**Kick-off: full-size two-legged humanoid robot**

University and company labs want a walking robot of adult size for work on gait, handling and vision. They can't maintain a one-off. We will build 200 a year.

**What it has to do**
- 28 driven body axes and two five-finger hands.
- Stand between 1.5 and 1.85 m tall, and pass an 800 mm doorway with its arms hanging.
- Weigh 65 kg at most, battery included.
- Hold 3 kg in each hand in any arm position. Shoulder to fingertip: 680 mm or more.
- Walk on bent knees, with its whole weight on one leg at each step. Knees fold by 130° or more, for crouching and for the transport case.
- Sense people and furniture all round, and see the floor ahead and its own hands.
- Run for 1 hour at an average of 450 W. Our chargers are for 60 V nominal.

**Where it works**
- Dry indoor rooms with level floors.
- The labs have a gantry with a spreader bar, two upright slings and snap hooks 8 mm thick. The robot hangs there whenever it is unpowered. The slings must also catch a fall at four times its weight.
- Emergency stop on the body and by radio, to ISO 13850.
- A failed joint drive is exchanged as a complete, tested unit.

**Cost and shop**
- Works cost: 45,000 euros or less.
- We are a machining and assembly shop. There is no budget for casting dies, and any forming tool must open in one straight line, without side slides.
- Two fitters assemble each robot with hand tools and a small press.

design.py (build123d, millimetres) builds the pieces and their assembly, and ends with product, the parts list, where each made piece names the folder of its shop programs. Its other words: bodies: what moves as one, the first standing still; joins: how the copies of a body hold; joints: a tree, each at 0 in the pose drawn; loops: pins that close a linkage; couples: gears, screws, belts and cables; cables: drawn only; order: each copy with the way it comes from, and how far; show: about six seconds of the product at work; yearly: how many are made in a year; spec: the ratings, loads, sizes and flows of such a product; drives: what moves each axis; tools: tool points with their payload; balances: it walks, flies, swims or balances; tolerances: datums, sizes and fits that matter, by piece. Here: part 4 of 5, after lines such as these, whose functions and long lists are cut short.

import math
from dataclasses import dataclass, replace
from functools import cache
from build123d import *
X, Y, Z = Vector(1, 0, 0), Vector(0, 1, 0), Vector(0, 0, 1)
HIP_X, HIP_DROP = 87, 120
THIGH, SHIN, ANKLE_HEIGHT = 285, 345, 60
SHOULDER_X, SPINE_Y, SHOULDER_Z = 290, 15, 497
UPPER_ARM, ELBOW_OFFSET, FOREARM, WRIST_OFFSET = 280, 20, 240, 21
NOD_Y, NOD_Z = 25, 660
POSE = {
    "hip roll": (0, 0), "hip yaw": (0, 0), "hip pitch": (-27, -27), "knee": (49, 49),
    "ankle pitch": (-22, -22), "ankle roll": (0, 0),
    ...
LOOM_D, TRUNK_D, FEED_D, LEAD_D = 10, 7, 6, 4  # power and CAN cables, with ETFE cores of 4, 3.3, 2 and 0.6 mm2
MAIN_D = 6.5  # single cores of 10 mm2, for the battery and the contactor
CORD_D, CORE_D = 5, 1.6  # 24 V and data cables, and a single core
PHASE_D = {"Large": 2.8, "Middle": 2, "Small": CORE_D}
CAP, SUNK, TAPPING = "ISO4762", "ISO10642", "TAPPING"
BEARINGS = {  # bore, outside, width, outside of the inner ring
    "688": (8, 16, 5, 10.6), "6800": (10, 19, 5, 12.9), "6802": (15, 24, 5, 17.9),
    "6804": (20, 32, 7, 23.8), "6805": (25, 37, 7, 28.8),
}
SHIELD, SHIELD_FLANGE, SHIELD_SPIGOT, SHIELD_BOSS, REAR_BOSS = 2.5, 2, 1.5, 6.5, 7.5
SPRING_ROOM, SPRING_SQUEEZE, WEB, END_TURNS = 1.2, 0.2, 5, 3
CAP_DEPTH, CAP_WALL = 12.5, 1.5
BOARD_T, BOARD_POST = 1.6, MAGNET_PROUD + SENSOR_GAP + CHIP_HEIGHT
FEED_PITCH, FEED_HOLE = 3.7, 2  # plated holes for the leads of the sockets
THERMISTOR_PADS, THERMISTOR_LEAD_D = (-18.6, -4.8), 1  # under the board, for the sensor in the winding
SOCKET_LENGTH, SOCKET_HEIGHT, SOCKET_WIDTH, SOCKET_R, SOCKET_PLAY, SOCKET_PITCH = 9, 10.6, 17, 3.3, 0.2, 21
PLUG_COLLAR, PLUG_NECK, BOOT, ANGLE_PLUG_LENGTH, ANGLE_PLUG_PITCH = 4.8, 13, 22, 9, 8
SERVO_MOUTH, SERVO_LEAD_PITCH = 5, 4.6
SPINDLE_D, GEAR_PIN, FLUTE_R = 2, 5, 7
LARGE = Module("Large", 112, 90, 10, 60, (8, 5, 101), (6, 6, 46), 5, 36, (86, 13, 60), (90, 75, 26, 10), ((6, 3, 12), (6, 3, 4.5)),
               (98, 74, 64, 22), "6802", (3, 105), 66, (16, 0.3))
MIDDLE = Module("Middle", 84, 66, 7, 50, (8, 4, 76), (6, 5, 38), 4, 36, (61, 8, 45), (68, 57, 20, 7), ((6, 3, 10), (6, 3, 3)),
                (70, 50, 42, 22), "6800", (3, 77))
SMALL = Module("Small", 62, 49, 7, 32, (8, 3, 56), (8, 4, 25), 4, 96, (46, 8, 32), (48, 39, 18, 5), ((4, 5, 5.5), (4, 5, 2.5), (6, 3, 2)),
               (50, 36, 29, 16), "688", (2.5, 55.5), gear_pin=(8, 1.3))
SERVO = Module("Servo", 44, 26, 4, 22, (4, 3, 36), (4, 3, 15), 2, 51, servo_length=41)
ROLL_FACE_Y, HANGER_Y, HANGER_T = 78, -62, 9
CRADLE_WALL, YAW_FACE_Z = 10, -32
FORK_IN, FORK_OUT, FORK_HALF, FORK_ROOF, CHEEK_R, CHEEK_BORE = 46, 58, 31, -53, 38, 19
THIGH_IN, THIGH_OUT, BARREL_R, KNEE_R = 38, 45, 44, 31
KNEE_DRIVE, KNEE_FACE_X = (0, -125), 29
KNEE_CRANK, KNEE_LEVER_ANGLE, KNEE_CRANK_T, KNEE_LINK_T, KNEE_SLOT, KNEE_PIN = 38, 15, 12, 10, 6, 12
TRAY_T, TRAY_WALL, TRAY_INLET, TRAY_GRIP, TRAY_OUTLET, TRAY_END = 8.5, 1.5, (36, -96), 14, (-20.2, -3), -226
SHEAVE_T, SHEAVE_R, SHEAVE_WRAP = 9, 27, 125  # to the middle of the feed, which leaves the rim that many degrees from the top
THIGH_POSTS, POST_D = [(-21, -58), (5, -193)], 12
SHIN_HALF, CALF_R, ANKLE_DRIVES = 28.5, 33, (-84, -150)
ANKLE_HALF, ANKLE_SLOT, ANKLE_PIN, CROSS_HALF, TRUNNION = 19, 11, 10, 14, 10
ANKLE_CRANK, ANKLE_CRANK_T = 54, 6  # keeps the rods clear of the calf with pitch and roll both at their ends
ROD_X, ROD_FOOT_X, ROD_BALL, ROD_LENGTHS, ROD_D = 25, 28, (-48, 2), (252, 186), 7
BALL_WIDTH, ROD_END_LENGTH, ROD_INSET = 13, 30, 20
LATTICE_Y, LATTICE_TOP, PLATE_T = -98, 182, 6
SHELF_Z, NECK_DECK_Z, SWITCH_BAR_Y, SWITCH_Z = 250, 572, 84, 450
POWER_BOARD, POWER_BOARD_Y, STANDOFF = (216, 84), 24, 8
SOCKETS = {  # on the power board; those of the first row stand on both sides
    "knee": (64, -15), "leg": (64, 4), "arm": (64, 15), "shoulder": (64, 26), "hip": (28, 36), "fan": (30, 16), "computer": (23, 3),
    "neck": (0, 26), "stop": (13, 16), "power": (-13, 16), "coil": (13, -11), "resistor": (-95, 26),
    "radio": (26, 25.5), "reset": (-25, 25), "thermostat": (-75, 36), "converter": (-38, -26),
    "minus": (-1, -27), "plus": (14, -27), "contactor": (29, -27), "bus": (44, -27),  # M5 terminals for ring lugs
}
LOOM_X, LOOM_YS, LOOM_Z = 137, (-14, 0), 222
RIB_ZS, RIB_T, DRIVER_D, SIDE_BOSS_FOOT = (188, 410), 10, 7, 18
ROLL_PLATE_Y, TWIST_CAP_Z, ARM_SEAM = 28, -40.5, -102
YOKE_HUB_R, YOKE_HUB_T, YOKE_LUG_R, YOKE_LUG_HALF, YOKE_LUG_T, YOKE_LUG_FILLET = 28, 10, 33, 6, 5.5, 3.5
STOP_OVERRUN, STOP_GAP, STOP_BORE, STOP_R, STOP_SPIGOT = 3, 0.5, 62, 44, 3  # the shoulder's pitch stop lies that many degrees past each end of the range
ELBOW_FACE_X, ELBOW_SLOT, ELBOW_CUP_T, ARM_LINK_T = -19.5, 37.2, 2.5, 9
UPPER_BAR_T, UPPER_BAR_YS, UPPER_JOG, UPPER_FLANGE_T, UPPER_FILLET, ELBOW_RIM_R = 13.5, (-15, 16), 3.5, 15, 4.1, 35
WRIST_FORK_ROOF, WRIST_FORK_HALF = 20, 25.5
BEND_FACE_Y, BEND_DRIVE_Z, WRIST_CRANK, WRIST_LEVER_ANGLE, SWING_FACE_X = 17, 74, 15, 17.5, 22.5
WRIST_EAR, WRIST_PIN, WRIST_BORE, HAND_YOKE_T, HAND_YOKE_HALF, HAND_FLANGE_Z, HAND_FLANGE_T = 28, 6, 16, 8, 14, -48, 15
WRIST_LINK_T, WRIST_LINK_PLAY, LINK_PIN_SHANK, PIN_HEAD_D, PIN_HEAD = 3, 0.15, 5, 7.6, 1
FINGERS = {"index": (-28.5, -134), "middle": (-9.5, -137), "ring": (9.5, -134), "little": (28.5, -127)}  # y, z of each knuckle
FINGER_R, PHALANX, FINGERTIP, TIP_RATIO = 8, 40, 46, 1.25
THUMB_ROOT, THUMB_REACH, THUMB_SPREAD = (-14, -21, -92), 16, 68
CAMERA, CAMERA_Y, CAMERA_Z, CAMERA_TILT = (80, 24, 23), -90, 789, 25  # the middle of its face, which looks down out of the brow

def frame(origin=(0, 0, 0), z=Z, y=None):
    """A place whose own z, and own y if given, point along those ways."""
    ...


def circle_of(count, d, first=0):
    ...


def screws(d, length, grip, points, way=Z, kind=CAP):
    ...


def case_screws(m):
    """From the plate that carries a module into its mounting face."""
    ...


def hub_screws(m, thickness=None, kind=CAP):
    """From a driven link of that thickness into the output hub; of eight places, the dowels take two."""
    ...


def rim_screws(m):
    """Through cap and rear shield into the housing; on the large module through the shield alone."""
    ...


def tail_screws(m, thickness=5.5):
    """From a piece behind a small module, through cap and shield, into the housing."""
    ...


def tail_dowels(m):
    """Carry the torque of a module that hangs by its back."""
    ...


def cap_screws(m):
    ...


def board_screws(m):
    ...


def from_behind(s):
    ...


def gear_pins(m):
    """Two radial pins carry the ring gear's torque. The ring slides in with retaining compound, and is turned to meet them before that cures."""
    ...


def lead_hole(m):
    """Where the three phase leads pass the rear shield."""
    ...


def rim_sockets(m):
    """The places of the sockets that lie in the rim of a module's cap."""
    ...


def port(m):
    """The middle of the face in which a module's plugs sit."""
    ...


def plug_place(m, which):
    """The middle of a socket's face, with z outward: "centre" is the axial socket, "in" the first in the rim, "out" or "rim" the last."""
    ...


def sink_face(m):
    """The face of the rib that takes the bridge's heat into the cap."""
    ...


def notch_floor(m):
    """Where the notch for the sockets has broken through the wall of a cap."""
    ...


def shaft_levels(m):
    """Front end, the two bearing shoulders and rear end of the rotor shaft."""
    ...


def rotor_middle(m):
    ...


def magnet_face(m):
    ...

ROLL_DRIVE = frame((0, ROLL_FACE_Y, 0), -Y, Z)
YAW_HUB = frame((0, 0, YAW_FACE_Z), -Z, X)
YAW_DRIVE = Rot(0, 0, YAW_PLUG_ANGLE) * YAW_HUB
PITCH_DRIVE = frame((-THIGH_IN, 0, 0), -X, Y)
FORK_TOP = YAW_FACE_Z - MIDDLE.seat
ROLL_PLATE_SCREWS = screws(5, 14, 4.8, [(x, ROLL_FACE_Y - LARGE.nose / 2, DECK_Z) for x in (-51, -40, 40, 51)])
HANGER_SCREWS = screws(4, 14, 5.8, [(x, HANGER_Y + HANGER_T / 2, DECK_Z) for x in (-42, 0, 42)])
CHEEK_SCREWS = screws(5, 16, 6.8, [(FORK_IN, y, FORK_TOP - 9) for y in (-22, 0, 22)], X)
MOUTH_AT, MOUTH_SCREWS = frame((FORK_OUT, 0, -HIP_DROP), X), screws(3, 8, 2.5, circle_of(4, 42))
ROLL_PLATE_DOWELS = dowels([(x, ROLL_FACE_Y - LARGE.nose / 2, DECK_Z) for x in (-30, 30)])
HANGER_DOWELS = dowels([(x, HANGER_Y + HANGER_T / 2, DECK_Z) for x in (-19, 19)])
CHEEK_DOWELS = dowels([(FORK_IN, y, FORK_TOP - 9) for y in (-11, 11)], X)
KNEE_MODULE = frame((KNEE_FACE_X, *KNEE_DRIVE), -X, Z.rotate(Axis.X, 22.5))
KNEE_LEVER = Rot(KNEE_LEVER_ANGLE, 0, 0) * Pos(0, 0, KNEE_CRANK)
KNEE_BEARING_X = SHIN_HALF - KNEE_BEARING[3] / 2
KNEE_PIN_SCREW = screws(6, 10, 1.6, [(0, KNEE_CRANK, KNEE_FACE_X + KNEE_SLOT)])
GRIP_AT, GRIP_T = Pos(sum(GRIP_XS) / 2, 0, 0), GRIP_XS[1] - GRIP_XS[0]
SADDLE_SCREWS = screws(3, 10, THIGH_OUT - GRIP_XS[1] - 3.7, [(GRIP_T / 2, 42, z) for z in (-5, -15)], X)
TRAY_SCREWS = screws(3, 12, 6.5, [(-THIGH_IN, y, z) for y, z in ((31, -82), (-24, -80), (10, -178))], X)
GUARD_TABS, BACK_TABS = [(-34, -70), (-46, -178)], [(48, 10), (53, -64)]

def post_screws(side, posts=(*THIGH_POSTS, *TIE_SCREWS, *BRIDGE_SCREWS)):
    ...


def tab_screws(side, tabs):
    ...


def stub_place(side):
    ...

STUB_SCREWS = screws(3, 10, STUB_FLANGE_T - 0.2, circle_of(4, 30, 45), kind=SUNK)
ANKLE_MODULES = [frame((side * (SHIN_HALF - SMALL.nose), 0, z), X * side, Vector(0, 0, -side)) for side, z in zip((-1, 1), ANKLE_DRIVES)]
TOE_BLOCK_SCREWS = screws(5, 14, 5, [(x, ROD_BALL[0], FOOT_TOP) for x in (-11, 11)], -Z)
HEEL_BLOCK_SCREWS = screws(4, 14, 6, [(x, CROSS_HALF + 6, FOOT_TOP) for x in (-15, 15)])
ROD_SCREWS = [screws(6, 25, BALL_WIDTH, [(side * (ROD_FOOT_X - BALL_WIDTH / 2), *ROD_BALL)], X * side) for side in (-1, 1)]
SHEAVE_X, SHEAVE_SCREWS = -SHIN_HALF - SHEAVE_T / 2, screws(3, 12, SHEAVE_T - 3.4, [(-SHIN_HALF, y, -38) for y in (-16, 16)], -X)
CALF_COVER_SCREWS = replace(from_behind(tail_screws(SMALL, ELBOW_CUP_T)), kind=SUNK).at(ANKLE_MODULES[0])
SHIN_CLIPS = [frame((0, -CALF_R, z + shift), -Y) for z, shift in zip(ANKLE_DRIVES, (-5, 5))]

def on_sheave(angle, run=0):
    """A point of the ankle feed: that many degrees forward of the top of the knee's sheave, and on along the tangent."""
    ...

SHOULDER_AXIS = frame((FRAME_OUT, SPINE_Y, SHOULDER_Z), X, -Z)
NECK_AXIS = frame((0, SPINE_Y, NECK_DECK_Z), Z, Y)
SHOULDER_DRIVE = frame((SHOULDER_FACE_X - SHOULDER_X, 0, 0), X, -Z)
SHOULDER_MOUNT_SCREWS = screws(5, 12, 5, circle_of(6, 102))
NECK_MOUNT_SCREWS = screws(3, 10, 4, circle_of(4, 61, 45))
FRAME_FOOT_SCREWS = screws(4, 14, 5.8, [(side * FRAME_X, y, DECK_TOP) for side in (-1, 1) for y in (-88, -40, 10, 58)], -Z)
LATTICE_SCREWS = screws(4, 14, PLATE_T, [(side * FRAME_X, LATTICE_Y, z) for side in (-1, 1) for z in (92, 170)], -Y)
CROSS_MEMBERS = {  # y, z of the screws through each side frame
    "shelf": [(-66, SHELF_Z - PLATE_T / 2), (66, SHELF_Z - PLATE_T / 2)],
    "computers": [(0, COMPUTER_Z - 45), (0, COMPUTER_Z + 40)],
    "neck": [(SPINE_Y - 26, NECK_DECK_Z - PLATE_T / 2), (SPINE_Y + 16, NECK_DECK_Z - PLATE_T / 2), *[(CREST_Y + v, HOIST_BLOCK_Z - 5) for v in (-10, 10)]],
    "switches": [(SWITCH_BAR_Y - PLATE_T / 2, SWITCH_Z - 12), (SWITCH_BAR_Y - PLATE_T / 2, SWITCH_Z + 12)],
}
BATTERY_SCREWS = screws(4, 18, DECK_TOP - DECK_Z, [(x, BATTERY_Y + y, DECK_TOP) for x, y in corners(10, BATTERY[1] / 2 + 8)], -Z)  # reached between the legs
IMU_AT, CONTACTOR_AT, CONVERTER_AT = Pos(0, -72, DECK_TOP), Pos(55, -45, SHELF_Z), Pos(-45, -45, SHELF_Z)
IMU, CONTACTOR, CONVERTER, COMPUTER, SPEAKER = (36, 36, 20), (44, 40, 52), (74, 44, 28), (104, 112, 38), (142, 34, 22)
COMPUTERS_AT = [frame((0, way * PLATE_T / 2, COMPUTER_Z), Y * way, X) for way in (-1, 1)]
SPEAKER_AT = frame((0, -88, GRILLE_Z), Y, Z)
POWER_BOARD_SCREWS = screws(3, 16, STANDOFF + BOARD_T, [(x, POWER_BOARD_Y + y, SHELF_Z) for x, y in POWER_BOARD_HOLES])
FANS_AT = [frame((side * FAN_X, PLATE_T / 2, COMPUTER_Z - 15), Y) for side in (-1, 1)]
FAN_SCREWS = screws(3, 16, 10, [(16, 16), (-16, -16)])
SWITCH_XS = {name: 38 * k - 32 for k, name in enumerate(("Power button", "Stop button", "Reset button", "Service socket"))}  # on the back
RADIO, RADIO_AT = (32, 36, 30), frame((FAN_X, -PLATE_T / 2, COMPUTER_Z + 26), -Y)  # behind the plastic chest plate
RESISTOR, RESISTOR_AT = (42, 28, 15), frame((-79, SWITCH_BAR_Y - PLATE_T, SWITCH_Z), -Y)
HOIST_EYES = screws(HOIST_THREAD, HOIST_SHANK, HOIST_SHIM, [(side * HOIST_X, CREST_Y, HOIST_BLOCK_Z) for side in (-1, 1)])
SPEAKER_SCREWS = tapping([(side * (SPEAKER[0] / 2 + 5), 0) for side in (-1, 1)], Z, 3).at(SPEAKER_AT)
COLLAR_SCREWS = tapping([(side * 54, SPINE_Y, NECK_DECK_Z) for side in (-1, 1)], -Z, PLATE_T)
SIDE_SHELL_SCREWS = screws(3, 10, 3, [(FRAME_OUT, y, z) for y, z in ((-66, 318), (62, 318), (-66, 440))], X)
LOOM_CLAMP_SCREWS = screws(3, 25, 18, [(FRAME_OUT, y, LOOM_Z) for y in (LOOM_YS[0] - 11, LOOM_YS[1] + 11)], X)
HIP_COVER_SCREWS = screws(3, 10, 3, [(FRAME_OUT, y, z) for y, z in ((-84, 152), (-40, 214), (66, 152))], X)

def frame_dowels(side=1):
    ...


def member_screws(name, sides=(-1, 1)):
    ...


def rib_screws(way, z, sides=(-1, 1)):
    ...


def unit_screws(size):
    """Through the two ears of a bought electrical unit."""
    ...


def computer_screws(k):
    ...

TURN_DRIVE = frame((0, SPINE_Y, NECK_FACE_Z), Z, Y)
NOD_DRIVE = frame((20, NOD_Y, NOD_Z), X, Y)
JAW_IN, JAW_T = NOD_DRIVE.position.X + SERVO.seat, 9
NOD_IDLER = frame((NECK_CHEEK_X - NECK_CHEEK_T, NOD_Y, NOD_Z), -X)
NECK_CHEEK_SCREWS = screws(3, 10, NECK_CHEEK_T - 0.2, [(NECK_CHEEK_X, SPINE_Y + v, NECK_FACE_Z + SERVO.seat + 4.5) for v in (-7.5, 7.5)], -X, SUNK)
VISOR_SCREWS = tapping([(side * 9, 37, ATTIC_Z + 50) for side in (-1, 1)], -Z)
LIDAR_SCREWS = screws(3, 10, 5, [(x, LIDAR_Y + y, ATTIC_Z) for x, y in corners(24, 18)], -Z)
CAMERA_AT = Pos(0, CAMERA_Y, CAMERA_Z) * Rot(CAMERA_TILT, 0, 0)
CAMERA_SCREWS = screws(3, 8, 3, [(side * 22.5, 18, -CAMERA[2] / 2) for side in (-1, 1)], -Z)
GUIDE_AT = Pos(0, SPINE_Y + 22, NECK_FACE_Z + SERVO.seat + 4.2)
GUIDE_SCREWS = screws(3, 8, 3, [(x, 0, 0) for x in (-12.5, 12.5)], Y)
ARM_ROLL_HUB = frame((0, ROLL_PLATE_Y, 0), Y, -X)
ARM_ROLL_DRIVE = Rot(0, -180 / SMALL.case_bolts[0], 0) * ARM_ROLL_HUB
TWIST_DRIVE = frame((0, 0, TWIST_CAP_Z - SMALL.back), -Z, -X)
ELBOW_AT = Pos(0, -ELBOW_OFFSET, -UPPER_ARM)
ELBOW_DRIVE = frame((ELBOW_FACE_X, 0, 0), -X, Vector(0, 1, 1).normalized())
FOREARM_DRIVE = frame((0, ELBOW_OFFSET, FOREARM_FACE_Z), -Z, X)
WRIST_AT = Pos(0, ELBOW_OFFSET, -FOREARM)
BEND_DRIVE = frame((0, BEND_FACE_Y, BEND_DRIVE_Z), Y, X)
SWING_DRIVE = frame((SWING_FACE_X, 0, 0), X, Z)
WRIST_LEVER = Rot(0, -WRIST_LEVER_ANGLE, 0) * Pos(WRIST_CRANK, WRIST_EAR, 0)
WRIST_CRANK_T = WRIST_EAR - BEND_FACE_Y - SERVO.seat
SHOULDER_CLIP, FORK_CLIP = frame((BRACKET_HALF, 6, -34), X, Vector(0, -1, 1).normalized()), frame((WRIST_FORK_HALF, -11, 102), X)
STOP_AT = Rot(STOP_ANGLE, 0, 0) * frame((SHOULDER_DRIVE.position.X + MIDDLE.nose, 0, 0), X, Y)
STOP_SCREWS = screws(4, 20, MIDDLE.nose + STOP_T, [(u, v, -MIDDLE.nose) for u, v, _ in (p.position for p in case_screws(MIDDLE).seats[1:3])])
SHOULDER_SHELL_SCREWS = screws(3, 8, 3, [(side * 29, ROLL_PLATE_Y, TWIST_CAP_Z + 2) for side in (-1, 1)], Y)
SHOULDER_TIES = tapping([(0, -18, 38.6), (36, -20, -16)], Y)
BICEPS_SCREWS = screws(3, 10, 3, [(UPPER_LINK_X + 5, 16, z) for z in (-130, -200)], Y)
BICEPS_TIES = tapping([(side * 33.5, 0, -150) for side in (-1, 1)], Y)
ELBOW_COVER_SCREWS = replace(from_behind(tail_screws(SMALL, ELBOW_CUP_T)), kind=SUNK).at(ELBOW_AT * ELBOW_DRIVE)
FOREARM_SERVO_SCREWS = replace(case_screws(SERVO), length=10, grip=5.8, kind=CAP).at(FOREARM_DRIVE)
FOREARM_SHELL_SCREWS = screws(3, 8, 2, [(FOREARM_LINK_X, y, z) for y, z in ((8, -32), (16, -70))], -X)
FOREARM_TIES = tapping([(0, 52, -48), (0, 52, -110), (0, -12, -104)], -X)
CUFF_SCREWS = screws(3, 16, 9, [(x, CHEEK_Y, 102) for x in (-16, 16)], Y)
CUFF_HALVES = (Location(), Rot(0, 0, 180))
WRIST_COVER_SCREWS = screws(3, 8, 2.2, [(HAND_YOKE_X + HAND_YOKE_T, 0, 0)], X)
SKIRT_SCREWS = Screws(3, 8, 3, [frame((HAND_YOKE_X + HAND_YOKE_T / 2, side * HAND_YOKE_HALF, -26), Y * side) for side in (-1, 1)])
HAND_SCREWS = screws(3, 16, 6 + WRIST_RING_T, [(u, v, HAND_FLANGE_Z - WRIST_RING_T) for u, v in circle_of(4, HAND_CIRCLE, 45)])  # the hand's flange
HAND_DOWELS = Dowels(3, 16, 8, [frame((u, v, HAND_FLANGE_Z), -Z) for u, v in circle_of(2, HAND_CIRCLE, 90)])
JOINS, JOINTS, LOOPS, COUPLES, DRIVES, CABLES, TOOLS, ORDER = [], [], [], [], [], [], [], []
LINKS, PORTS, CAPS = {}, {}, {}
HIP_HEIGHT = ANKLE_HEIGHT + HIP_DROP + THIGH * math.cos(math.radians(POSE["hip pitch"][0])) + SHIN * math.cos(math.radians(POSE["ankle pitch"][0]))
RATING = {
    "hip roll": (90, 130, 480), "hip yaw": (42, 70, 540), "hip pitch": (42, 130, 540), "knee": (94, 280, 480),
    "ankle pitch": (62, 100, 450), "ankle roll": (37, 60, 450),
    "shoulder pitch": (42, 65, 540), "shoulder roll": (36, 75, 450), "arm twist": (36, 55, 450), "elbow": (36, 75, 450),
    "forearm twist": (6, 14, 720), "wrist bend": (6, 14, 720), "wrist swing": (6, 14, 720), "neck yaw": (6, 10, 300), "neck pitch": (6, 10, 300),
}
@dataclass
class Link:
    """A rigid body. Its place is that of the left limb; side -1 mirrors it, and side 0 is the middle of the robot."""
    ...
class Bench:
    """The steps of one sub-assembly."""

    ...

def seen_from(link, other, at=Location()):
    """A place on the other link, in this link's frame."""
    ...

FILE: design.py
def build_module(m, joint, case, at, out, hub_at, turns=None):
    """Builds a module on its own bench: at is its place on the link that carries it, hub_at on the link that it drives."""
    bench, back = Bench(case.named(joint + " module")), case.way(-Z, at)
    PORTS[case.named(joint)] = (case, at, m)
    drive = dict(zip(("rated", "peak", "speed"), RATING[joint]), joint=case.named(joint), brake=False)
    DRIVES.append(drive)
    if m is SERVO:
        drive["by"] = [case.add("Servo case", at), out.add("Servo output", hub_at)]
        return drive["by"]
    rotor = case.hinge(joint + " rotor", joint + " rotor", at.position, Plane(at).z_dir, 0)
    rotor.place = case.place

    def part(link, piece, z=0):
        return link.add(f"{m.name} {piece}", (hub_at if link is out else at) * Pos(0, 0, z))

    _, first, second, _ = shaft_levels(m)
    width, coil = BEARINGS[m.rotor_bearing][2], SHIELD_SPIGOT + 0.5 - m.housing
    spindle = Bench(rotor.body + " assembly")
    shaft = spindle.put(part(rotor, "rotor shaft"))
    for z, way in ((first, -back), (second - width, back)):
        spindle.bearing(m.rotor_bearing, (case, at * Pos(0, 0, z)), (rotor, at * Pos(0, 0, z)), way, shaft=shaft)
    sun = spindle.fit(part(rotor, "sun gear"), shaft, "press", -back)
    magnets = spindle.fit(part(rotor, "rotor", rotor_middle(m)), shaft, "glue", back)
    housing = bench.put(part(case, "housing"))
    bearing = [part(link, piece, m.race) for link, piece in ((case, "output bearing outer ring"), (case, "seal"), (out, "output bearing inner ring"))]
    ring, *_, carrier = bench.put([*bearing, part(out, "planet carrier")], back, 90)
    JOINS.append([ring, housing, "press"])
    bench.fit(part(case, "ring gear"), housing, "glue", back, 80)
    for pin in gear_pins(m):
        bench.fit(case.add(f"Gear pin {GEAR_PIN}x{m.gear_pin[0]}", at * pin), housing, "press", case.way(-Z, at * pin), 30)
    bench.fit(part(case, "front shield"), housing, "press", back)
    drive["by"] = [bench.fit(part(case, "stator", coil), housing, "glue", back), magnets]
    bench.put(spindle, back)
    bench.put(part(case, "wave spring", second - width - SPRING_ROOM - SPRING_SQUEEZE), back)
    shield = bench.put(part(case, "rear shield"), back)
    bench.fit(part(rotor, "rotor encoder magnet", magnet_face(m)), shaft, "glue", back)
    bench.fit(part(out, "output encoder magnet"), carrier, "glue", back, 80)
    board = bench.put(case.add(m.board.name, at * Pos(0, 0, CAP_DEPTH - m.back - BOARD_POST) * Rot(0, 180, 0)), back)
    bench.screw(case, from_behind(board_screws(m)).at(at))
    if m.cap_circle:
        bench.screw(case, from_behind(rim_screws(m)).at(at))
    for place in rim_sockets(m):
        bench.fit(case.add("Socket", at * place * Rot(0, 180, 0)), shield, "glue", back)
    if m is MIDDLE:
        bench.fit(case.add("Axial socket", at * frame((0, 0, -m.back), -Z)), board, "glue", back)
    lid = Bench(case.named(joint + " cap"))
    cap = CAPS[case.named(joint)] = lid.put(part(case, "cap"))
    lid.fit(case.add("Gap pad", at * Pos(0, m.board.bridge_y, sink_face(m))), cap, "glue", -back)
    bench.put(lid, back)
    bench.screw(case, from_behind(cap_screws(m) if m.cap_circle else rim_screws(m)).at(at))
    hinge = next(j for j in JOINTS if j["name"] == case.named(turns or joint))
    sense = round(hinge["axis"].dot(JOINTS[-1]["axis"])) * (1 if hinge["on"] == case.body else -1)
    COUPLES.append({"follows": rotor.body, "drive": hinge["name"], "ratio": sense * m.ratio, "between": [sun, carrier], "unit": True})
    return bench


def mount(bench, m, joint, case, at, out, shift=None, hub_at=None, turns=None, travel=100, fixing=None):
    """Bolts a module to the link that carries it; shift is where the driven link's joint lies on that link."""
    hub_at = hub_at or Pos(-Vector(shift or (0, 0, 0))) * at
    bench.put(build_module(m, joint, case, at, out, hub_at, turns), case.way(-Z, at), travel)
    bench.screw(case, fixing or case_screws(m).at(at))
    return hub_at


def crank_angle(k, ankle):
    """How far ankle crank k has turned from pointing forward, when the foot is pitched by that angle."""
    _, y, z = (Pos(0, 0, -SHIN - ANKLE_DRIVES[k]) * Rot(ankle, 0, 0) * Pos(0, *ROD_BALL)).position
    reach, splay = math.hypot(y, z), ROD_FOOT_X - ROD_X
    return math.degrees(math.atan2(-z, -y) - math.acos((ANKLE_CRANK ** 2 + reach ** 2 + splay ** 2 - ROD_LENGTHS[k] ** 2) / (2 * ANKLE_CRANK * reach)))


def build_foot(shin, bench, shin_copy):
    cross = shin.hinge("ankle pitch", "ankle cross", (0, 0, -SHIN), X)
    foot = cross.hinge("ankle roll", "foot", (0, 0, 0), -Y)
    step = Bench(foot.body + " assembly")
    sole = step.put(foot.add("Foot"))
    for pad in ("Toe pad", "Heel pad"):
        step.fit(foot.add(pad, Pos(0, 0, -ANKLE_HEIGHT)), sole, "glue", foot.way(-Z))
    block = step.put(foot.add("Toe block"), foot.way(Z))
    step.screw(foot, TOE_BLOCK_SCREWS)
    step.fit(foot.add("Ankle bush", frame((0, -CROSS_HALF - 0.1, 0), -Y)), block, "press", foot.way(Y))
    spider = step.put(cross.add("Ankle cross"), foot.way(Y))
    block = step.put(foot.add("Heel block"), foot.way(Y))
    step.fit(foot.add("Ankle bush", frame((0, CROSS_HALF + 0.1, 0), Y)), block, "press", foot.way(Y))
    step.screw(foot, HEEL_BLOCK_SCREWS)
    for way in (-1, 1):
        bench.fit(shin.add("Ankle bush", frame((way * ANKLE_SLOT, 0, -SHIN), X * way)), shin_copy, "press", shin.way(X * way))
    bench.put(step, foot.way(-Z))
    bench.fit(cross.add("Ankle pin", frame((-20, 0, 0), X)), spider, "press", shin.way(X))
    for k, (way, joint, which) in enumerate(((-1, "ankle pitch", "long"), (1, "ankle roll", "short"))):
        angle = crank_angle(k, POSE["ankle pitch"][shin.side < 0])
        crank = shin.hinge(f"{which} rod crank", f"{which} rod crank", (0, 0, ANKLE_DRIVES[k]), X, angle)
        hub = frame((ANKLE_MODULES[k].position.X, 0, 0), X * way, -Y)
        mount(bench, SMALL, joint, shin, ANKLE_MODULES[k], crank, hub_at=hub, turns=crank.title)
        DRIVES[-1]["with"] = shin.named(("ankle roll", "ankle pitch")[k])
        bench.plug(shin, joint + " rim", "Angle plug", X * way * -30)
        bench.put(crank.add("Ankle crank", hub), shin.way(X * way))
        bench.screw(crank, hub_screws(SMALL, ANKLE_CRANK_T, SUNK).at(hub))
        top, low = Vector(way * ROD_X, -ANKLE_CRANK, 0), Vector(way * ROD_FOOT_X, *ROD_BALL)
        down = seen_from(crank, foot, Pos(low)).position - top
        rod = crank.hinge(f"{which} rod", f"{which} rod", top, X, math.degrees(math.atan2(down.Y, -down.Z)), kind="ball")
        rod.place *= Rot(0, -math.degrees(math.asin(down.X / ROD_LENGTHS[k])), 0)
        foot.loop(rod, low, type="ball")
        step = Bench(rod.body + " assembly")
        step.put(rod.add(f"{which} ankle rod".capitalize(), Pos(0, 0, -ROD_LENGTHS[k])))
        for end, holder, ball in ((Rot(180, 0, 0), crank, top), (Pos(0, 0, -ROD_LENGTHS[k]), foot, low)):
            step.put(rod.add("Jam nut", end * Pos(0, 0, ROD_END_LENGTH)), rod.way(-Z, end))
            step.put([rod.add("Rod end", end), holder.add("Rod end ball", frame(ball, X))], rod.way(-Z, end))
        bench.put(step, shin.way(-Y), 40)
        bench.screw(foot, ROD_SCREWS[k])
        bench.screw(crank, screws(6, 25, 0, [(way * (SHIN_HALF + 1 + ANKLE_CRANK_T), top.Y, 0)], X * way))
        bench.put(crank.add("Lock nut", frame(top - X * way * BALL_WIDTH / 2, -X * way)), shin.way(-X * way), 20)


def build_leg(side, bench):
    pelvis = Link("torso", TRUNK.place * Pos(HIP_X, 0, 0), side)
    cradle = pelvis.hinge("hip roll", "roll cradle", (0, 0, 0), -Y)
    fork = cradle.hinge("hip yaw", "hip fork", (0, 0, 0), Z)
    thigh = fork.hinge("hip pitch", "thigh", (0, 0, -HIP_DROP), X)
    shin = thigh.hinge("knee", "shin", (0, 0, -THIGH), X)
    lever = POSE["knee"][side < 0] + KNEE_LEVER_ANGLE
    crank = thigh.hinge("knee crank", "knee crank", (0, *KNEE_DRIVE), X, lever)
    link = crank.hinge("knee link", "knee link", (0, 0, KNEE_CRANK), X, -lever)
    shin.loop(link, KNEE_LEVER.position)
    out = thigh.way(X)

    tie, down = Bench(link.body + " assembly"), Vector(0, -KNEE_DRIVE[0], -THIGH - KNEE_DRIVE[1])
    bar = tie.put(link.add("Knee link", frame(z=X, y=down.normalized())))
    tie.fit(link.add("Knee bush", frame(down - X * (KNEE_SLOT - 0.1), X)), bar, "press", out)
    rings = tie.put([link.add("Knee bearing outer ring", frame(z=X)), crank.add("Knee bearing inner ring", frame((0, 0, KNEE_CRANK), X))], out)
    JOINS.append([rings[0], bar, "press"])
    calf = Bench(shin.body + " assembly")
    bone = calf.put(shin.handed("shin"))
    for way in (-1, 1):
        at = frame((way * KNEE_BEARING_X, 0, 0), X * way)
        rings = calf.put([shin.add("Knee bearing outer ring", at), thigh.add("Knee bearing inner ring", seen_from(thigh, shin, at))], shin.way(Z, at))
        JOINS.append([rings[0], bone, "press"])
    calf.put(tie, thigh.way(Z))
    calf.fit(shin.add("Knee lever pin", KNEE_LEVER * frame((-15, 0, 0), X)), bone, "press", out)
    build_foot(shin, calf, bone)
    for piece, way, fixing in (("Knee sheave", -X, SHEAVE_SCREWS), ("Calf cover", X, CALF_COVER_SCREWS)):
        calf.put(shin.add(piece, symmetry="y"), shin.way(way))
        calf.screw(shin, fixing)
    for at in SHIN_CLIPS:
        calf.fit(shin.add("Feed clip", at), bone, "glue", shin.way(-Y))

    inner, outer = Bench(thigh.named("inner thigh assembly")), Bench(thigh.body + " assembly")
    for step, way, name in ((inner, -1, "inner thigh"), (outer, 1, "outer thigh")):
        plate = step.put(thigh.handed(name))
        step.put(thigh.add("Knee stub", stub_place(way)), out * way)
        step.screw(thigh, STUB_SCREWS.at(stub_place(way)))
    at = frame((THIGH_OUT, 0, 0), -X)
    outer.bearing("6805", (thigh, at), (fork, seen_from(fork, thigh, at)), out, plate)
    pitch_hub = mount(inner, MIDDLE, "hip pitch", thigh, PITCH_DRIVE, fork, (0, 0, HIP_DROP))
    inner.put(thigh.handed("feed tray"), out)
    inner.screw(thigh, TRAY_SCREWS)
    hub = mount(outer, LARGE, "knee", thigh, KNEE_MODULE, crank, hub_at=frame((KNEE_FACE_X, 0, 0), -X, Z), turns="knee crank")
    outer.put(crank.add("Knee crank", hub), -out)
    outer.screw(crank, hub_screws(LARGE, KNEE_CRANK_T).at(hub))
    outer.put(calf, -out, 110)
    outer.put(crank.add("Knee washer", hub * KNEE_PIN_SCREW.seats[0]), -out)
    outer.screw(crank, KNEE_PIN_SCREW.at(hub))
    outer.put([thigh.add("Thigh tie"), *[thigh.add("Thigh post", frame((0, y, z), X)) for y, z in THIGH_POSTS]], -out)
    outer.put(thigh.add("Thigh bridge"), thigh.way(-Y))
    outer.screw(thigh, post_screws(1))
    outer.plug(thigh, "knee rim")
    outer.put(inner, -out, 100)
    outer.screw(thigh, post_screws(-1))
    outer.put(thigh.handed("thigh guard"), thigh.way(Vector(0, -4, 1).normalized()), 80)
    for way in (-1, 1):
        outer.screw(thigh, tab_screws(way, GUARD_TABS))

    hip = Bench(pelvis.named("leg"))
    hip.dowel(pelvis, ROLL_PLATE_DOWELS, hip.put(pelvis.add("Roll plate")))
    mount(hip, LARGE, "hip roll", pelvis, ROLL_DRIVE, cradle)
    trunnion = hip.put(cradle.add("Roll cradle"), -Y)
    hip.screw(cradle, hub_screws(LARGE, CRADLE_WALL + 6.2).at(ROLL_DRIVE), 120)
    mount(hip, MIDDLE, "hip yaw", cradle, YAW_DRIVE, fork, hub_at=YAW_HUB)
    hip.plug(cradle, "hip yaw rim")
    hip.dowel(fork, CHEEK_DOWELS, hip.put(fork.add("Hip fork", symmetry="y"), fork.way(-Z)))
    hip.screw(fork, hub_screws(MIDDLE, FORK_TOP - FORK_ROOF).at(YAW_HUB))
    hip.put(outer, out, 130)
    hip.screw(fork, hub_screws(MIDDLE, FORK_OUT - FORK_IN).at(pitch_hub))
    hip.put(fork.add("Fork cheek", symmetry="y"), out)
    hip.screw(fork, CHEEK_SCREWS)
    hip.put(fork.add("Loom mouth", MOUTH_AT), out)
    hip.screw(fork, MOUTH_SCREWS.at(MOUTH_AT))
    hip.plug(thigh, "hip pitch centre")
    hip.put(thigh.add("Loom saddle", GRIP_AT), thigh.way(Y), 80)
    hip.screw(thigh, SADDLE_SCREWS.at(GRIP_AT))
    hip.plug(thigh, "hip pitch rim", "Angle plug")
    hip.put(thigh.add("Thigh back"), thigh.way(Vector(0, 3, 1).normalized()))
    for way in (-1, 1):
        hip.screw(thigh, tab_screws(way, BACK_TABS))
    hanger, at = hip.put(pelvis.add("Hip hanger"), -Y), frame((0, HANGER_Y, 0), Y)
    hip.bearing("6804", (pelvis, at), (cradle, at), -Y, hanger, trunnion)
    hip.dowel(pelvis, HANGER_DOWELS, hanger)
    bench.put(hip, -Z)
    bench.screw(pelvis, ROLL_PLATE_SCREWS)
    bench.screw(pelvis, HANGER_SCREWS)


def build_hand(hand, bench):
    bench.put(hand.add("Wrist ring", Pos(0, 0, HAND_FLANGE_Z)), hand.way(-Z))
    palm = hand.handed("palm")
    parts = [palm]

    def driven(joint, fixed, moving):
        DRIVES.append({"joint": hand.named(joint), "by": [fixed, moving], "rated": 0.5, "peak": 0.9, "speed": 110, "brake": True})
        parts.append(moving)
        return moving

    for name, (y, z) in FINGERS.items():
        finger = hand.hinge(name, name + " finger", (0, y, z), Y)
        tip = finger.hinge(name + " tip", name + " fingertip", (0, 0, -PHALANX), Y, TIP_RATIO * POSE[name][hand.side < 0])
        root = driven(name, palm, finger.add("Finger", symmetry="y"))
        parts.append(tip.add("Fingertip", symmetry="y"))
        COUPLES.append({"follows": hand.named(name + " tip"), "drive": hand.named(name), "ratio": TIP_RATIO, "between": [parts[-1], root], "unit": True})
    base = hand.hinge("thumb turn", "thumb base", THUMB_ROOT, -Z)
    thumb = base.hinge("thumb", "thumb", (0, -THUMB_REACH, 0), X)
    driven("thumb", driven("thumb turn", palm, base.add("Thumb base")), thumb.add("Thumb", Rot(-THUMB_SPREAD, 0, 0)))
    bench.put(parts, hand.way(-Z))
    bench.screw(hand, HAND_SCREWS)
    TOOLS.append({"on": palm, "at": hand.point((-25, 0, -115)), "payload_kg": 3})


def build_wrist(cuff_link, bench, fork):
    wrist = cuff_link.hinge("wrist bend", "wrist", (0, 0, 0), -Y)
    hand = wrist.hinge("wrist swing", "hand", (0, 0, -WRIST_OFFSET), X)
    lever, out, back = POSE["wrist bend"][wrist.side < 0] + WRIST_LEVER_ANGLE, wrist.way(X), wrist.way(Y)
    crank = cuff_link.hinge("wrist crank", "wrist crank", (0, 0, BEND_DRIVE_Z), -Y, lever)
    link = crank.hinge("wrist link", "wrist link", (WRIST_CRANK, WRIST_EAR, 0), -Y, -lever)
    wrist.loop(link, WRIST_LEVER.position, Y)
    hub = mount(bench, SERVO, "wrist bend", cuff_link, BEND_DRIVE, crank, hub_at=frame((0, BEND_FACE_Y, 0), Y, X))
    linkage = Bench(crank.body + " assembly")
    arm = linkage.put(crank.add("Wrist crank", hub))
    linkage.put(link.add("Wrist link", frame((0, WRIST_LINK_PLAY, 0), Y, -Z)), back)
    linkage.fit(crank.add("Wrist link pin", frame((WRIST_CRANK, WRIST_EAR, 0), Y)), arm, "press", back)

    grip = Bench(hand.body + " assembly")
    yoke = grip.put(hand.add("Hand yoke", symmetry="y"))
    grip.fit(hand.add("Cable bush"), yoke, "glue", hand.way(-Z))
    grip.dowel(hand, HAND_DOWELS, yoke)
    build_hand(hand, grip)
    step = Bench(wrist.body + " assembly")
    block = step.put(wrist.add("Wrist block", symmetry="y"))
    mount(step, SERVO, "wrist swing", wrist, Pos(0, 0, -WRIST_OFFSET) * SWING_DRIVE, hand, hub_at=SWING_DRIVE)
    step.put(grip, out, 80)
    step.screw(hand, hub_screws(SERVO, HAND_YOKE_T).at(SWING_DRIVE))
    step.put(hand.add("Wrist cover", symmetry="y"), out)
    step.screw(hand, WRIST_COVER_SCREWS)
    step.screw(hand, SKIRT_SCREWS)

    for way in (-1, 1):
        bench.fit(cuff_link.add("Wrist bush", frame((0, way * BEND_FACE_Y, 0), Y * way)), fork, "press", back * way)
    bench.put(step, cuff_link.way(-Z))
    for way in (-1, 1):
        bench.fit(wrist.add("Wrist pin", frame((0, way * (WRIST_EAR - PIN_HEAD), 0), Y * way)), block, "press", back * way)
    bench.put(linkage, back)
    bench.screw(crank, hub_screws(SERVO, WRIST_CRANK_T, SUNK).at(hub))
    bench.fit(wrist.add("Wrist link pin", frame(WRIST_LEVER.position, Y)), block, "press", back)


def build_arm(side, bench):
    socket = Link("torso", TRUNK.place * Pos(SHOULDER_X, SPINE_Y, SHOULDER_Z), side)
    yoke = LINKS[socket.named("shoulder yoke")]
    shoulder = yoke.hinge("shoulder roll", "shoulder", (0, 0, 0), -Y)
    upper = shoulder.hinge("arm twist", "upper arm", (0, 0, 0), Z)
    forearm = upper.hinge("elbow", "forearm", ELBOW_AT.position, X)
    cuff_link = forearm.hinge("forearm twist", "cuff", WRIST_AT.position, Z)

    low = Bench(forearm.body + " assembly")
    low.put(forearm.handed("forearm link"))
    twist_hub = mount(low, SERVO, "forearm twist", forearm, FOREARM_DRIVE, cuff_link, WRIST_AT.position, fixing=FOREARM_SERVO_SCREWS)

    arm = Bench(socket.named("arm"))
    bracket = arm.put(shoulder.add("Shoulder bracket"))
    arm.fit(shoulder.add("Feed clip", SHOULDER_CLIP), bracket, "glue", shoulder.way(X))
    twist = build_module(SMALL, "arm twist", shoulder, TWIST_DRIVE, upper, TWIST_DRIVE)
    twist.dowel(shoulder, tail_dowels(SMALL).at(TWIST_DRIVE), CAPS[shoulder.named("arm twist")])
    arm.put(twist, shoulder.way(-Z))
    arm.screw(shoulder, from_behind(tail_screws(SMALL)).at(TWIST_DRIVE))
    mount(arm, SMALL, "shoulder roll", shoulder, ARM_ROLL_DRIVE, yoke, hub_at=ARM_ROLL_HUB)
    arm.put(upper.handed("upper link"), upper.way(-Z))
    arm.screw(upper, hub_screws(SMALL, UPPER_FLANGE_T + 4.2).at(TWIST_DRIVE))
    mount(arm, SMALL, "elbow", upper, ELBOW_AT * ELBOW_DRIVE, forearm, ELBOW_AT.position)
    for joint in ("shoulder roll", "arm twist", "elbow"):
        arm.plug(shoulder, joint + " rim", "Angle plug")
    arm.put(upper.handed("elbow cover"), upper.way(X), 100)
    arm.screw(upper, ELBOW_COVER_SCREWS)
    arm.put(low, upper.way(-X), 90)
    arm.screw(forearm, hub_screws(SMALL, ARM_LINK_T).at(ELBOW_DRIVE))
    fork = arm.put(cuff_link.add("Wrist fork"), forearm.way(-Z))
    arm.screw(cuff_link, hub_screws(SERVO, WRIST_FORK_ROOF).at(twist_hub), 110)
    arm.fit(cuff_link.add("Lead clip", FORK_CLIP), fork, "glue", cuff_link.way(Z, FORK_CLIP))
    build_wrist(cuff_link, arm, fork)
    for half in CUFF_HALVES:
        arm.put(cuff_link.add("Cuff half", half), cuff_link.way(Y, half), 50)
        arm.screw(cuff_link, CUFF_SCREWS.at(half))
    for link, shell, way, fixing in (
        (upper, "arm back", Y, BICEPS_SCREWS), (upper, "arm front", -Y, BICEPS_TIES),
        (forearm, "inner forearm", -X, FOREARM_SHELL_SCREWS), (forearm, "outer forearm", X, FOREARM_TIES),
        (shoulder, "shoulder back", Y, SHOULDER_SHELL_SCREWS), (shoulder, "shoulder front", -Y, SHOULDER_TIES),
    ):
        arm.put(link.handed(shell), link.way(way), 55)
        arm.screw(link, fixing, 70)

    past_shell = [socket.way(X) * (YOKE_LUG_T + STOP_GAP), yoke.way(Y) * (YOKE_LUG_R - YOKE_HUB_R + STOP_GAP) / 2, socket.way(X) * 60]  # off centre, for the lug
    bench.put(yoke.add("Shoulder yoke", symmetry="z"), past_shell)
    bench.screw(yoke, hub_screws(MIDDLE, YOKE_HUB_T).at(SHOULDER_DRIVE), 60)
    bench.put(arm, yoke.way(-Y), 60)
    bench.screw(yoke, hub_screws(SMALL, 50 - ROLL_PLATE_Y - SMALL.seat).at(ARM_ROLL_HUB))


def build_head(deck, bench):
    neck = LINKS["neck"]
    head = neck.hinge("neck pitch", "head", (0, NOD_Y, NOD_Z), X)
    head.place *= Pos(0, -NOD_Y, -NOD_Z)
    bench.put(neck.add("Neck bracket"), Z)
    bench.screw(neck, hub_screws(SERVO, 8).at(TURN_DRIVE))
    bench.put(neck.add("Neck guide", GUIDE_AT), neck.way(Y))
    bench.screw(neck, GUIDE_SCREWS.at(GUIDE_AT))
    mount(bench, SERVO, "neck pitch", neck, NOD_DRIVE, head)
    bench.put(neck.add("Neck cheek"), neck.way(-X))
    bench.screw(neck, NECK_CHEEK_SCREWS)
    step = Bench("head assembly")
    skull = step.put(head.add("Head frame"))
    step.put(head.add("Depth camera", CAMERA_AT), [head.way(Y, CAMERA_AT) * 30, head.way(Z) * 90])
    step.screw(head, CAMERA_SCREWS.at(CAMERA_AT))
    for piece, fixing in (("Lidar", LIDAR_SCREWS), ("Visor", VISOR_SCREWS)):
        step.put(head.add(piece), head.way(Z), 90)
        step.screw(head, fixing, 70 if piece == "Visor" else 30)
    for piece, way in (("Left head band", X), ("Right head band", -X)):
        step.fit(head.add(piece), skull, "glue", head.way(way))
    bench.put(step, [head.way(X) * 4.5, head.way(Z) * 90])
    bench.screw(head, hub_screws(SERVO, JAW_T).at(NOD_DRIVE))
    bench.put(neck.add("Neck screw", NOD_IDLER), neck.way(-X))


def build_unit(bench, piece, at, fixing):
    bench.put(TRUNK.add(piece, at), TRUNK.way(Z, at))
    bench.screw(TRUNK, fixing)

def build_robot():
    bench = Bench("robot")
    bench.put(TRUNK.add("Pelvis deck"))

    shelf = Bench("power shelf")
    shelf.put(TRUNK.add("Shelf"))
    shelf.put([TRUNK.add("Board spacer", at) for at in POWER_BOARD_SCREWS.seats], Z)
    build_unit(shelf, "Power board", Pos(0, POWER_BOARD_Y, SHELF_Z + STANDOFF), POWER_BOARD_SCREWS)
    build_unit(shelf, "Contactor", CONTACTOR_AT, unit_screws(CONTACTOR).at(CONTACTOR_AT))
    build_unit(shelf, "Converter", CONVERTER_AT, unit_screws(CONVERTER).at(CONVERTER_AT))
    computers = Bench("computer rack")
    computers.put(TRUNK.add("Computer plate"))
    for k in (0, 1):
        build_unit(computers, "Computer", COMPUTERS_AT[k], computer_screws(k))
        build_unit(computers, "Fan", FANS_AT[k], FAN_SCREWS.at(FANS_AT[k]))
    build_unit(computers, "Radio receiver", RADIO_AT, unit_screws(RADIO).at(RADIO_AT))
    switches = Bench("switch panel")
    switches.put(TRUNK.add("Switch bar"))
    build_unit(switches, "Brake resistor", RESISTOR_AT, unit_screws(RESISTOR).at(RESISTOR_AT))
    for piece, x in SWITCH_XS.items():
        switches.put(TRUNK.add(piece, frame((x, SWITCH_BAR_Y, SWITCH_Z), Y)), Y)
        switches.put(TRUNK.add("Button nut", frame((x, SWITCH_BAR_Y - PLATE_T, SWITCH_Z), -Y)), -Y)
    neck = TRUNK.hinge("neck yaw", "neck", TURN_DRIVE.position, Z)
    neck.place *= Pos(-TURN_DRIVE.position)
    deck = Bench("neck deck assembly")
    deck.put(TRUNK.add("Neck deck"))
    build_unit(deck, "Neck mount", NECK_AXIS, NECK_MOUNT_SCREWS.at(NECK_AXIS))
    mount(deck, SERVO, "neck yaw", TRUNK, TURN_DRIVE, neck)
    build_unit(deck, "Collar", Location(), COLLAR_SCREWS)

    for side in (1, -1):
        flank = Link("torso", TRUNK.place, side)
        socket = Link("torso", TRUNK.place * Pos(SHOULDER_X, SPINE_Y, SHOULDER_Z), side)
        cup = Bench(flank.named("shoulder socket"))
        cup.put(flank.add("Shoulder mount", SHOULDER_AXIS))
        own, shared = case_screws(MIDDLE).at(SHOULDER_DRIVE), STOP_SCREWS.at(STOP_AT)
        own = replace(own, seats=[p for p in own.seats if all((p.position - q.position).length > own.d for q in shared.seats)])
        mount(cup, MIDDLE, "shoulder pitch", socket, SHOULDER_DRIVE, socket.hinge("shoulder pitch", "shoulder yoke", (0, 0, 0), X), fixing=own)
        cup.put(socket.add("Shoulder stop", STOP_AT), X * side)
        cup.screw(socket, shared)
        cup.plug(socket, "shoulder pitch centre")
        upright = Bench(flank.named("side frame assembly"))
        upright.dowel(flank, frame_dowels(), upright.put(flank.handed("side frame")))
        bench.put(upright, Z)
        bench.put(cup, X * side)
        bench.screw(flank, SHOULDER_MOUNT_SCREWS.at(SHOULDER_AXIS))
        bench.put(flank.add("Loom clamp", Pos(0, 0, LOOM_Z), "z"), X * side)
        bench.screw(flank, LOOM_CLAMP_SCREWS)
    bench.screw(TRUNK, FRAME_FOOT_SCREWS)
    bench.put(TRUNK.add("Pelvis lattice"), -Y)
    bench.screw(TRUNK, LATTICE_SCREWS)
    for side in (1, -1):
        build_leg(side, bench)
    build_unit(bench, "Inertial unit", IMU_AT, unit_screws(IMU).at(IMU_AT))
    bench.put(TRUNK.add("Battery"), Y, 130)
    bench.screw(TRUNK, BATTERY_SCREWS)
    for side in (1, -1):
        for which in ("in", "out"):
            bench.plug(Link("torso", TRUNK.place, side), "hip roll " + which)
    for member, way, name in zip((shelf, computers, deck, switches), (Y, Y, Z, Y), CROSS_MEMBERS):
        bench.put(member, way, 170)
        bench.screw(TRUNK, member_screws(name))
    for at in HOIST_EYES.seats:
        bench.put(TRUNK.add("Hoist shim", at), Z)
        bench.put(TRUNK.add("Hoist eye", at * Pos(0, 0, HOIST_EYES.grip)), Z)
    for way, name in ((-1, "chest"), (1, "back")):
        cover = Bench(name + " cover")
        plate = cover.put(TRUNK.add(f"{name} plate".capitalize()))
        for level in ("Lower", "Upper"):
            cover.fit(TRUNK.add(f"{level} {name} rib"), plate, "glue", -Y * way)
        if way < 0:
            build_unit(cover, "Loudspeaker", SPEAKER_AT, SPEAKER_SCREWS)
        bench.put(cover, Y * way, 150)
        for z in RIB_ZS:
            bench.screw(TRUNK, rib_screws(way, z))
    for side in (1, -1):
        flank = Link("torso", TRUNK.place, side)
        for piece, fixing in (("side shell", SIDE_SHELL_SCREWS), ("hip cover", HIP_COVER_SCREWS)):
            bench.put(flank.handed(piece), X * side, 110)
            bench.screw(flank, fixing, 50)
    build_head(deck, bench)
    for side in (1, -1):
        build_arm(side, bench)
    ORDER.extend(bench.steps)


TRUNK = Link("torso", Pos(0, 0, HIP_HEIGHT))
build_robot()


# ================================================================ cables
# Each route: diameter, finish, where it starts, where it ends, and the points between on each link that it moves with.
SLEEVE, GREY = "black rubber", "#8d9096 plastic"
CAMERA_PLUG = CAMERA_AT * frame((-34, CAMERA[1], 0), Y)
PLUG_SIDE = {"in": -0.5, "out": 0.5, "rim": 0}
TRAY_X = (TRAY_T - TRAY_WALL) / 2 - THIGH_IN
BODY_ROUTES = [
    (MAIN_D, "red plastic", (14, -38, 190, -Y), "plus socket", {"torso": [(14, -68, 200), (14, -87, 245), (14, -77, 297), (14, -40, 314), (14, -8, 292)]}),
    (MAIN_D, "black plastic", (3, -38, 190, -Y), "minus socket", {"torso": [(3, -68, 200), (3, -87, 245), (3, -77, 297), (2, -40, 314), (0, -8, 292)]}),
    (MAIN_D, "red plastic", (44, -52, 302, Z), "contactor socket", {"torso": [(42, -44, 319), (36, -26, 325), (30, -5, 306)]}),
    (MAIN_D, "red plastic", (66, -52, 302, Z), "bus socket", {"torso": [(63, -45, 320), (54, -26, 326), (45, -5, 307)]}),
    (LEAD_D, GREY, (33, -40, 288, -X), "coil socket", {"torso": [(21, -27, 288), (19, 4, 282)]}),
    (CORD_D, SLEEVE, (-66, -50, 278, Z), "converter socket", {"torso": [(-52, -26, 304), (-38, -2, 277)]}),
    (CORD_D, SLEEVE, "computer socket", (23, 27, 333, -Z), {}),
    (CORD_D, SLEEVE, (-23, 3), (-36, -26, 333, -Z), {"torso": [(-25, 18, 292), (-34, -17, 310)]}),
    (CORD_D, "blue plastic", (-44, -28, 437, Z), (-44, 28, 437, Z), {"torso": [(-44, 0, 463)]}),
    (CORD_D, "red plastic", "resistor socket", (-90, 70, 436, -Z), {"torso": [(-95, 56, 330), (-87, 63, 402)]}),
    (LEAD_D, "yellow plastic", "thermostat socket", (-72, 70, 436, -Z), {"torso": [(-75, 64, 350)]}),
    *[(LEAD_D, finish, f"{name.lower()} socket", (x, 52, SWITCH_Z, -Y), {"torso": [*rise, (x - 20, 47, 424), (x - 21, 42, 446), (x - 11, 33, 457)]})
      for name, finish, rise in (("Power", GREY, [(-20, 46, 315)]), ("Stop", "yellow plastic", [(9, 46, 315)]), ("Reset", GREY, [(-16, 54, 315), (14, 54, 380)]))
      for x in [SWITCH_XS[name + " button"]]],
    (CORD_D, "blue plastic", (SWITCH_XS["Service socket"], 52, SWITCH_Z, -Y), (46, 12, 437, Z), {"torso": [(78, 30, 457), (60, 15, 462)]}),
    (CORD_D, "yellow plastic", "radio socket", (74, -26, 393, -Z), {"torso": [(32, 36, 300), (60, -2, 312), (73, -24, 350)]}),
    (LEAD_D, SLEEVE, (80, -30, 429, Z), (48, -30, 437, Z), {"torso": [(65, -30, 454)]}),
    (LEAD_D, SLEEVE, (-8, -30, 333, -Z), (-8, -72, 88, Z), {"torso": [(-8, -50, 305), (-8, -77, 265), (-8, -75, 180)]}),
    (LEAD_D, SLEEVE, (0, -30, 437, Z), (0, -77, 501, -Z), {"torso": [(0, -54, 468)]}),
    (LEAD_D, SLEEVE, "neck socket", "neck yaw in", {"torso": [(-2, 62, 320), (-13, 64, 450), (1, 63, 559), (2, 56, 576)]}),
    (LEAD_D, SLEEVE, "neck yaw out", ("neck pitch in", Vector(3, 0, -3)), {
        "torso": [(-3, 49, 580), (-24, 74, 576), (-46, 51, 581), (-38, 39, 586), (-4, 43, 606)], "neck": [(-5.5, 43.5, 621), (-5.5, 43.5, 631)]}),
    (LEAD_D, SLEEVE, (40, -14, 437, Z), (32, 8, 800, X, "head"), {
        "torso": [(40, -14, 480), (26, 30, 520), (24, 58, 550), (45, 64, 566), (52, 43, 582), (36, 34, 591), (8, 42, 610)], "neck": [(5.5, 43.5, 621), (5.5, 43.5, 631)],
        "head": [(4, 51, 661), (22, 57, 683), (36, 50, 700), (49, 48, 744), (55, 49, 778), (58, 46, 800), (56, 20, 809)]}),
    (LEAD_D, SLEEVE, (-22, -14, 437, Z), (*CAMERA_PLUG.position, Plane(CAMERA_PLUG).z_dir, "head"), {
        "torso": [(-24, -14, 480), (-16, 30, 520), (-8, 66, 546), (19, 76, 563), (37, 60, 581), (28, 46, 589), (3, 43, 607)], "neck": [(0, 43.5, 621), (0, 43.5, 631)],
        "head": [(-5, 51, 661), (-23, 57, 684), (-36, 50, 700), (-49, 49, 745), (-56, 47, 794), (-55, 40, 812), (-40, -23, 810)]}),
]
LIMB_ROUTES = [
    (LOOM_D, SLEEVE, "knee socket", "knee rim", {
        "torso": [(76, 6, 288), (105, -5, 298), (127, -12, 286), (137, -14, 269), (137, -14, 224), (137, -14, 154), (137, -14, 105), (170, 39, 42)],
        "hip fork": [(102, 40, -25), (109, -6, -85)], "thigh": [(99, -25, -13)]}),
    (LOOM_D, SLEEVE, "leg socket", "hip pitch centre", {
        "torso": [(75, 23, 287), (103, 13, 297), (124, 5, 287), (137, 1, 265), (137, 0, 227), (137, 3, 159), (137, 14, 106), (169, 54, 44)],
        "hip fork": [(100, 58, -26), (115, 20, -87), (74, 0, -120), (58, 0, -120)]}),
    (TRUNK_D, SLEEVE, "hip socket", "hip roll in", {"torso": [(36, 71, 283), (56, 92, 283), (71, 100, 255), (66, 84, 215), (48, 72, 186), (56, 84, 140), (86, 124, 108)]}),
    (TRUNK_D, SLEEVE, "hip roll out", "hip yaw rim", {"torso": [(51, 137, 113), (30, 138, 109), (9, 134, 74), (13, 99, 27)], "roll cradle": [(-75, 39, 21)]}),
    (FEED_D, SLEEVE, ("hip pitch rim", Vector(0, 1, -5)), ("ankle pitch in", -X), {
        "thigh": [(11, 50, -28), (-8, 51.5, -62), (-25, 51, -88),
                  *[(TRAY_X, y, z) for y, z in ((33, -96), (30, -96), (22, -96), (-20, -95), (-44, -121), (-31, -152), (-14, -180), (-15, -222))],
                  *[on_sheave(78, run) - Z * THIGH for run in (-8, 0)]],
        "shin": [on_sheave(80), on_sheave(110), *[on_sheave(SHEAVE_WRAP, run) for run in (0, 5, 17, 21)], (-18, 1, -46.5)]}),
    (FEED_D, SLEEVE, ("ankle pitch out", Vector(-2, 0, 1)), ("ankle roll rim", Vector(1, 0, -2)), {
        "shin": [(0, -14, -37), (0, -38, -50), (0, -37.5, -84), (0, -37.5, -94), (0, -37.5, -140), (0, -37.5, -150), (1, -38, -186), (1, -18, -205), (-11, -3, -201)]}),
    (FEED_D, SLEEVE, "shoulder socket", "shoulder pitch centre", {"torso": [(64, 49, 340), (62, 42, 440), (58, 24, 482)]}),
    (CORE_D, "red plastic", (31, 16), (86, 8, 350, -Z), {"torso": [(42, 34, 300), (78, 12, 327)]}),
    (CORE_D, "black plastic", (29, 16), (83, 8, 350, -Z), {"torso": [(40, 34, 301), (76, 12, 329)]}),
    (FEED_D, GREY, "arm socket", ("shoulder roll in", Vector(-3, 0, -2)), {
        "torso": [(72, 38, 310), (92, 32, 370), (125, 26, 393), (163, 25, 396), (197, 5, 426), (212, -21, 471)],
        "shoulder yoke": [(-77, -20, 19), (-83, 21, 28), (-86, 33, -12), (-88, 14, -48)], "shoulder": [(-69, -11, -37)]}),
    (FEED_D, GREY, ("shoulder roll out", Vector(-2, 2, -3)), ("arm twist in", Vector(-2, -3, 4)), {}),
    (FEED_D, GREY, ("arm twist out", -Y), ("elbow in", Vector(-1, 1, 5)), {
        "shoulder": [(-31, -24, -41), (-13, -37, -28), (18, -39, -27), (35, -23, -24), (38, 6, -34), (34, 6, -81), (35, 2, -88), (29, -8, -115), (5, 0, -152)],
        "upper arm": [(0, 0, -180), (15, 6, -222)]}),
    # The bow in the forearm gives the lead its way round the fully bent elbow
    (LEAD_D, SLEEVE, ("elbow out", Vector(0, 1, -1)), ("forearm twist in", Vector(1, 1, 3)), {
        "upper arm": [(25, 19, -277), (25, 15, -298)], "forearm": [(25, 14, 37), (1, 45, 0), (-7, 46, -18), (2, 36, -43), (22, 24, -61)]}),
    (LEAD_D, GREY, ("forearm twist out", Vector(0, 3, -1)), ("wrist bend in", Vector(3, 1, 4)), {
        "forearm": [(23, 49, -91), (24, 48, -106), (30, 15, -128)], "cuff": [(29, -11, 102), (29, -15, 85)]}),
    (LEAD_D, GREY, ("wrist bend out", Vector(2, 1, -2)), "wrist swing in", {"cuff": [(28, -10, 57), (15, 1, 46), (-5, 4, 37)], "wrist": [(-13, 4, 14)]}),
    (LEAD_D, GREY, "wrist swing out", (0, 0, -51, Z, "hand"), {"wrist": [(-17, -2, 13), (-46, -3, 19), (-49, 0, -28)], "hand": [(-30, -2, -20), (-5, -1, -31)]}),
]


def link_of(title, side):
    return Link(title, TRUNK.place, side) if title == "torso" else LINKS[Link(title, Location(), side).body]


def angle_plug_outlet(spot, which, way):
    """Where a cable that runs that way leaves the angle plug at that place."""
    start, step = Vector(PLUG_SIDE[which] * ANGLE_PLUG_PITCH, 0, ANGLE_PLUG_LENGTH / 2), Plane(spot).to_local_coords(spot.position + way)
    run = min((math.copysign(size / 2, v) - u) / v for size, u, v in zip((SOCKET_WIDTH, SOCKET_HEIGHT, ANGLE_PLUG_LENGTH), (start.X, 0, 0), step) if abs(v) > 0.01)
    return (spot * Pos(start + step * run)).position


def terminal(end, d, side):
    """The link, point and outward way of a cable's end: a module's socket, with the way of its plug if that is angled; a socket of the power board; or a point with its way."""
    end, angled = (end[0], end[1].normalized()) if isinstance(end[1], Vector) else (end, None)
    if isinstance(end, str) and not end.endswith(" socket"):
        joint, _, which = end.rpartition(" ")
        link, at, m = PORTS[link_of("torso", side).named(joint)]
        if m is SERVO:
            across = PLUG_SIDE[which] * SERVO_LEAD_PITCH * (1 if joint == "forearm twist" else -1)
            spot = at * frame(port(m) + Vector(across, -SERVO_MOUTH if angled is None else d / 2, 0), Y)
            return link, spot.position, Plane(spot).z_dir if angled is None else angled
        spot = at * plug_place(m, which)
        if angled is None:
            return link, (spot * Pos(0, 0, BOOT)).position, Plane(spot).z_dir
        return link, angle_plug_outlet(spot * Rot(0, 0, 180 * (joint in ("elbow", "ankle pitch"))), which, angled), angled
    if isinstance(end, str) or len(end) == 2:
        x, y = SOCKETS[end.split()[0]] if isinstance(end, str) else end
        return link_of("torso", side), Vector(x, POWER_BOARD_Y + y, SHELF_Z + STANDOFF + BOARD_T), Z
    return link_of(end[4] if len(end) > 4 else "torso", side), Vector(end[:3]), end[3]


def lay(d, finish, start, end, between, side=0):
    (first, p, p_way), (last, q, q_way) = terminal(start, d, side), terminal(end, d, side)
    held = [(first, p), *[(link_of(title, side), point) for title, points in between.items() for point in points], (last, q)]
    spots = [link.point(point) for link, point in held]
    ways = [((b - a) / (b - a).length ** 2 + (c - b) / (c - b).length ** 2).normalized() for a, b, c in zip(spots, spots[1:], spots[2:])]
    return {"d": d, "finish": finish, "through": [[link.body, spot, way] for (link, _), spot, way in zip(held, spots, [first.way(p_way), *ways, -last.way(q_way)])]}


def phase_leads(link, at, m):
    """From the stator's end turns, through the rear shield, to three pads at the edge of the drive board."""
    d, board_z, (y, pitch, _) = PHASE_D[m.name], CAP_DEPTH - m.back - BOARD_POST, m.board.phase_pads
    for (u, v), x, colour in zip(circle_of(3, 1.2 * d, 150), (-pitch, 0, pitch), ("red", "yellow", "blue")):
        start, end = lead_hole(m) + Vector(u, v, SHIELD_SPIGOT + 0.5), Vector(x, y, board_z - (BOARD_T + d / 2) * (m is LARGE))
        chord = (end - start).normalized()
        inward = Vector(chord.X, chord.Y, 0).normalized()
        run = [(start + (inward - Z) * (start.Z - end.Z), inward), (end, inward)] if m is LARGE else [(end, chord * (-2 * chord.Z) + Z)]
        yield {"d": d, "finish": colour + " plastic", "through": [[link.body, link.point((at * Pos(p)).position), link.way(w, at)] for p, w in [(start, -Z), *run]]}


def thermistor_leads(link, at, m):
    """A twisted pair, from the winding through the phase leads' hole and along the rear shield. The modules of a right limb are not mirrored."""
    hand = link.side or 1
    start = lead_hole(m) - Y.rotate(Axis.Z, 60 * hand) * (1.25 * PHASE_D[m.name] + 0.1)
    end = Vector(-hand * THERMISTOR_PADS[0], THERMISTOR_PADS[1], CAP_DEPTH - m.back - BOARD_POST)
    along = Vector(end.X - start.X, end.Y - start.Y).normalized()
    run = [(start + Z * (SHIELD_SPIGOT + 0.5), -Z), (start - Z, -Z), (start + along * 3 - Z * (SHIELD_FLANGE + 1.4), along), (end - along * 4 + Z * 2, along), (end, (along - Z).normalized())]
    yield {"d": THERMISTOR_LEAD_D, "finish": "white plastic", "through": [[link.body, link.point((at * Pos(p)).position), link.way(w, at)] for p, w in run]}


def socket_leads(link, at, m):
    """From the back of each socket to its holes in the drive board; a socket's cores are drawn as one"""
    level = CAP_DEPTH - m.back - BOARD_POST - BOARD_T - LEAD_D / 2
    starts = [Vector(place.position.X, notch_floor(m), level) for place in rim_sockets(m)] + [Vector(-FEED_PITCH, SOCKET_HEIGHT / 2, level)] * (m is MIDDLE)
    for start, side in zip(starts, (1, -1)):
        end = Vector(side * FEED_PITCH, m.board.feed_y, level)
        yield {"d": LEAD_D, "finish": SLEEVE, "through": [[link.body, link.point((at * Pos(p)).position), link.way((end - start).normalized(), at)] for p in (start, end)]}


CABLES += [lay(*route) for route in BODY_ROUTES] + [lay(*route, side) for side in (1, -1) for route in LIMB_ROUTES]
CABLES += [lead for link, at, m in PORTS.values() if m is not SERVO for leads in (phase_leads, thermistor_leads, socket_leads) for lead in leads(link, at, m)]


# ================================================================ the list of pieces
ALLOY, PLATE, STEEL = "aluminium 7075-T6", "aluminium 6061-T6", "alloy steel 42CrMo4"
ANODISED, BLACKENED, SILVER, BLACK, GUARD, GLOVE = "#1a1b1f anodised aluminium", "blackened steel", "#c9cad1 paint", "#1b1c20 paint", "#2b2e37 paint", "#5d616b plastic"
HAND = "five-finger hand, six servo motors with lead screws and finger linkages, 24 to 72 V 70 W, CAN"
ACTUATOR = "servo actuator 44 mm, strain wave 51:1, 14 N m peak, 60 V 100 W, two encoders, CAN"
MOTORS = {
    "Large": "28 poles, 2.9 N m rated, 8.7 peak, 60 V 880 W", "Middle": "28 poles, 1.3 N m rated, 4.1 peak, 60 V 440 W",
    "Small": "14 poles, 0.42 N m rated, 1.05 peak, 60 V 250 W",
}
STATIC_KN = {"Large": 24, "Middle": 8.7, "Small": 6.4}  # rating of the output bearing
GRAMS = {  # stator, rotor, ring gear, carrier, sun, output bearing, wave spring
    "Large": (420, 150, 345, 690, 19, 285, 0.15), "Middle": (235, 80, 130, 305, 10, 78, 0.12), "Small": (80, 30, 68, 125, 2.7, 50, 0.1),
}
POWER_SOCKET = "keyed latching plug and socket with leads, two power poles 30 A (60 peak), one of 7 A and two CAN contacts"
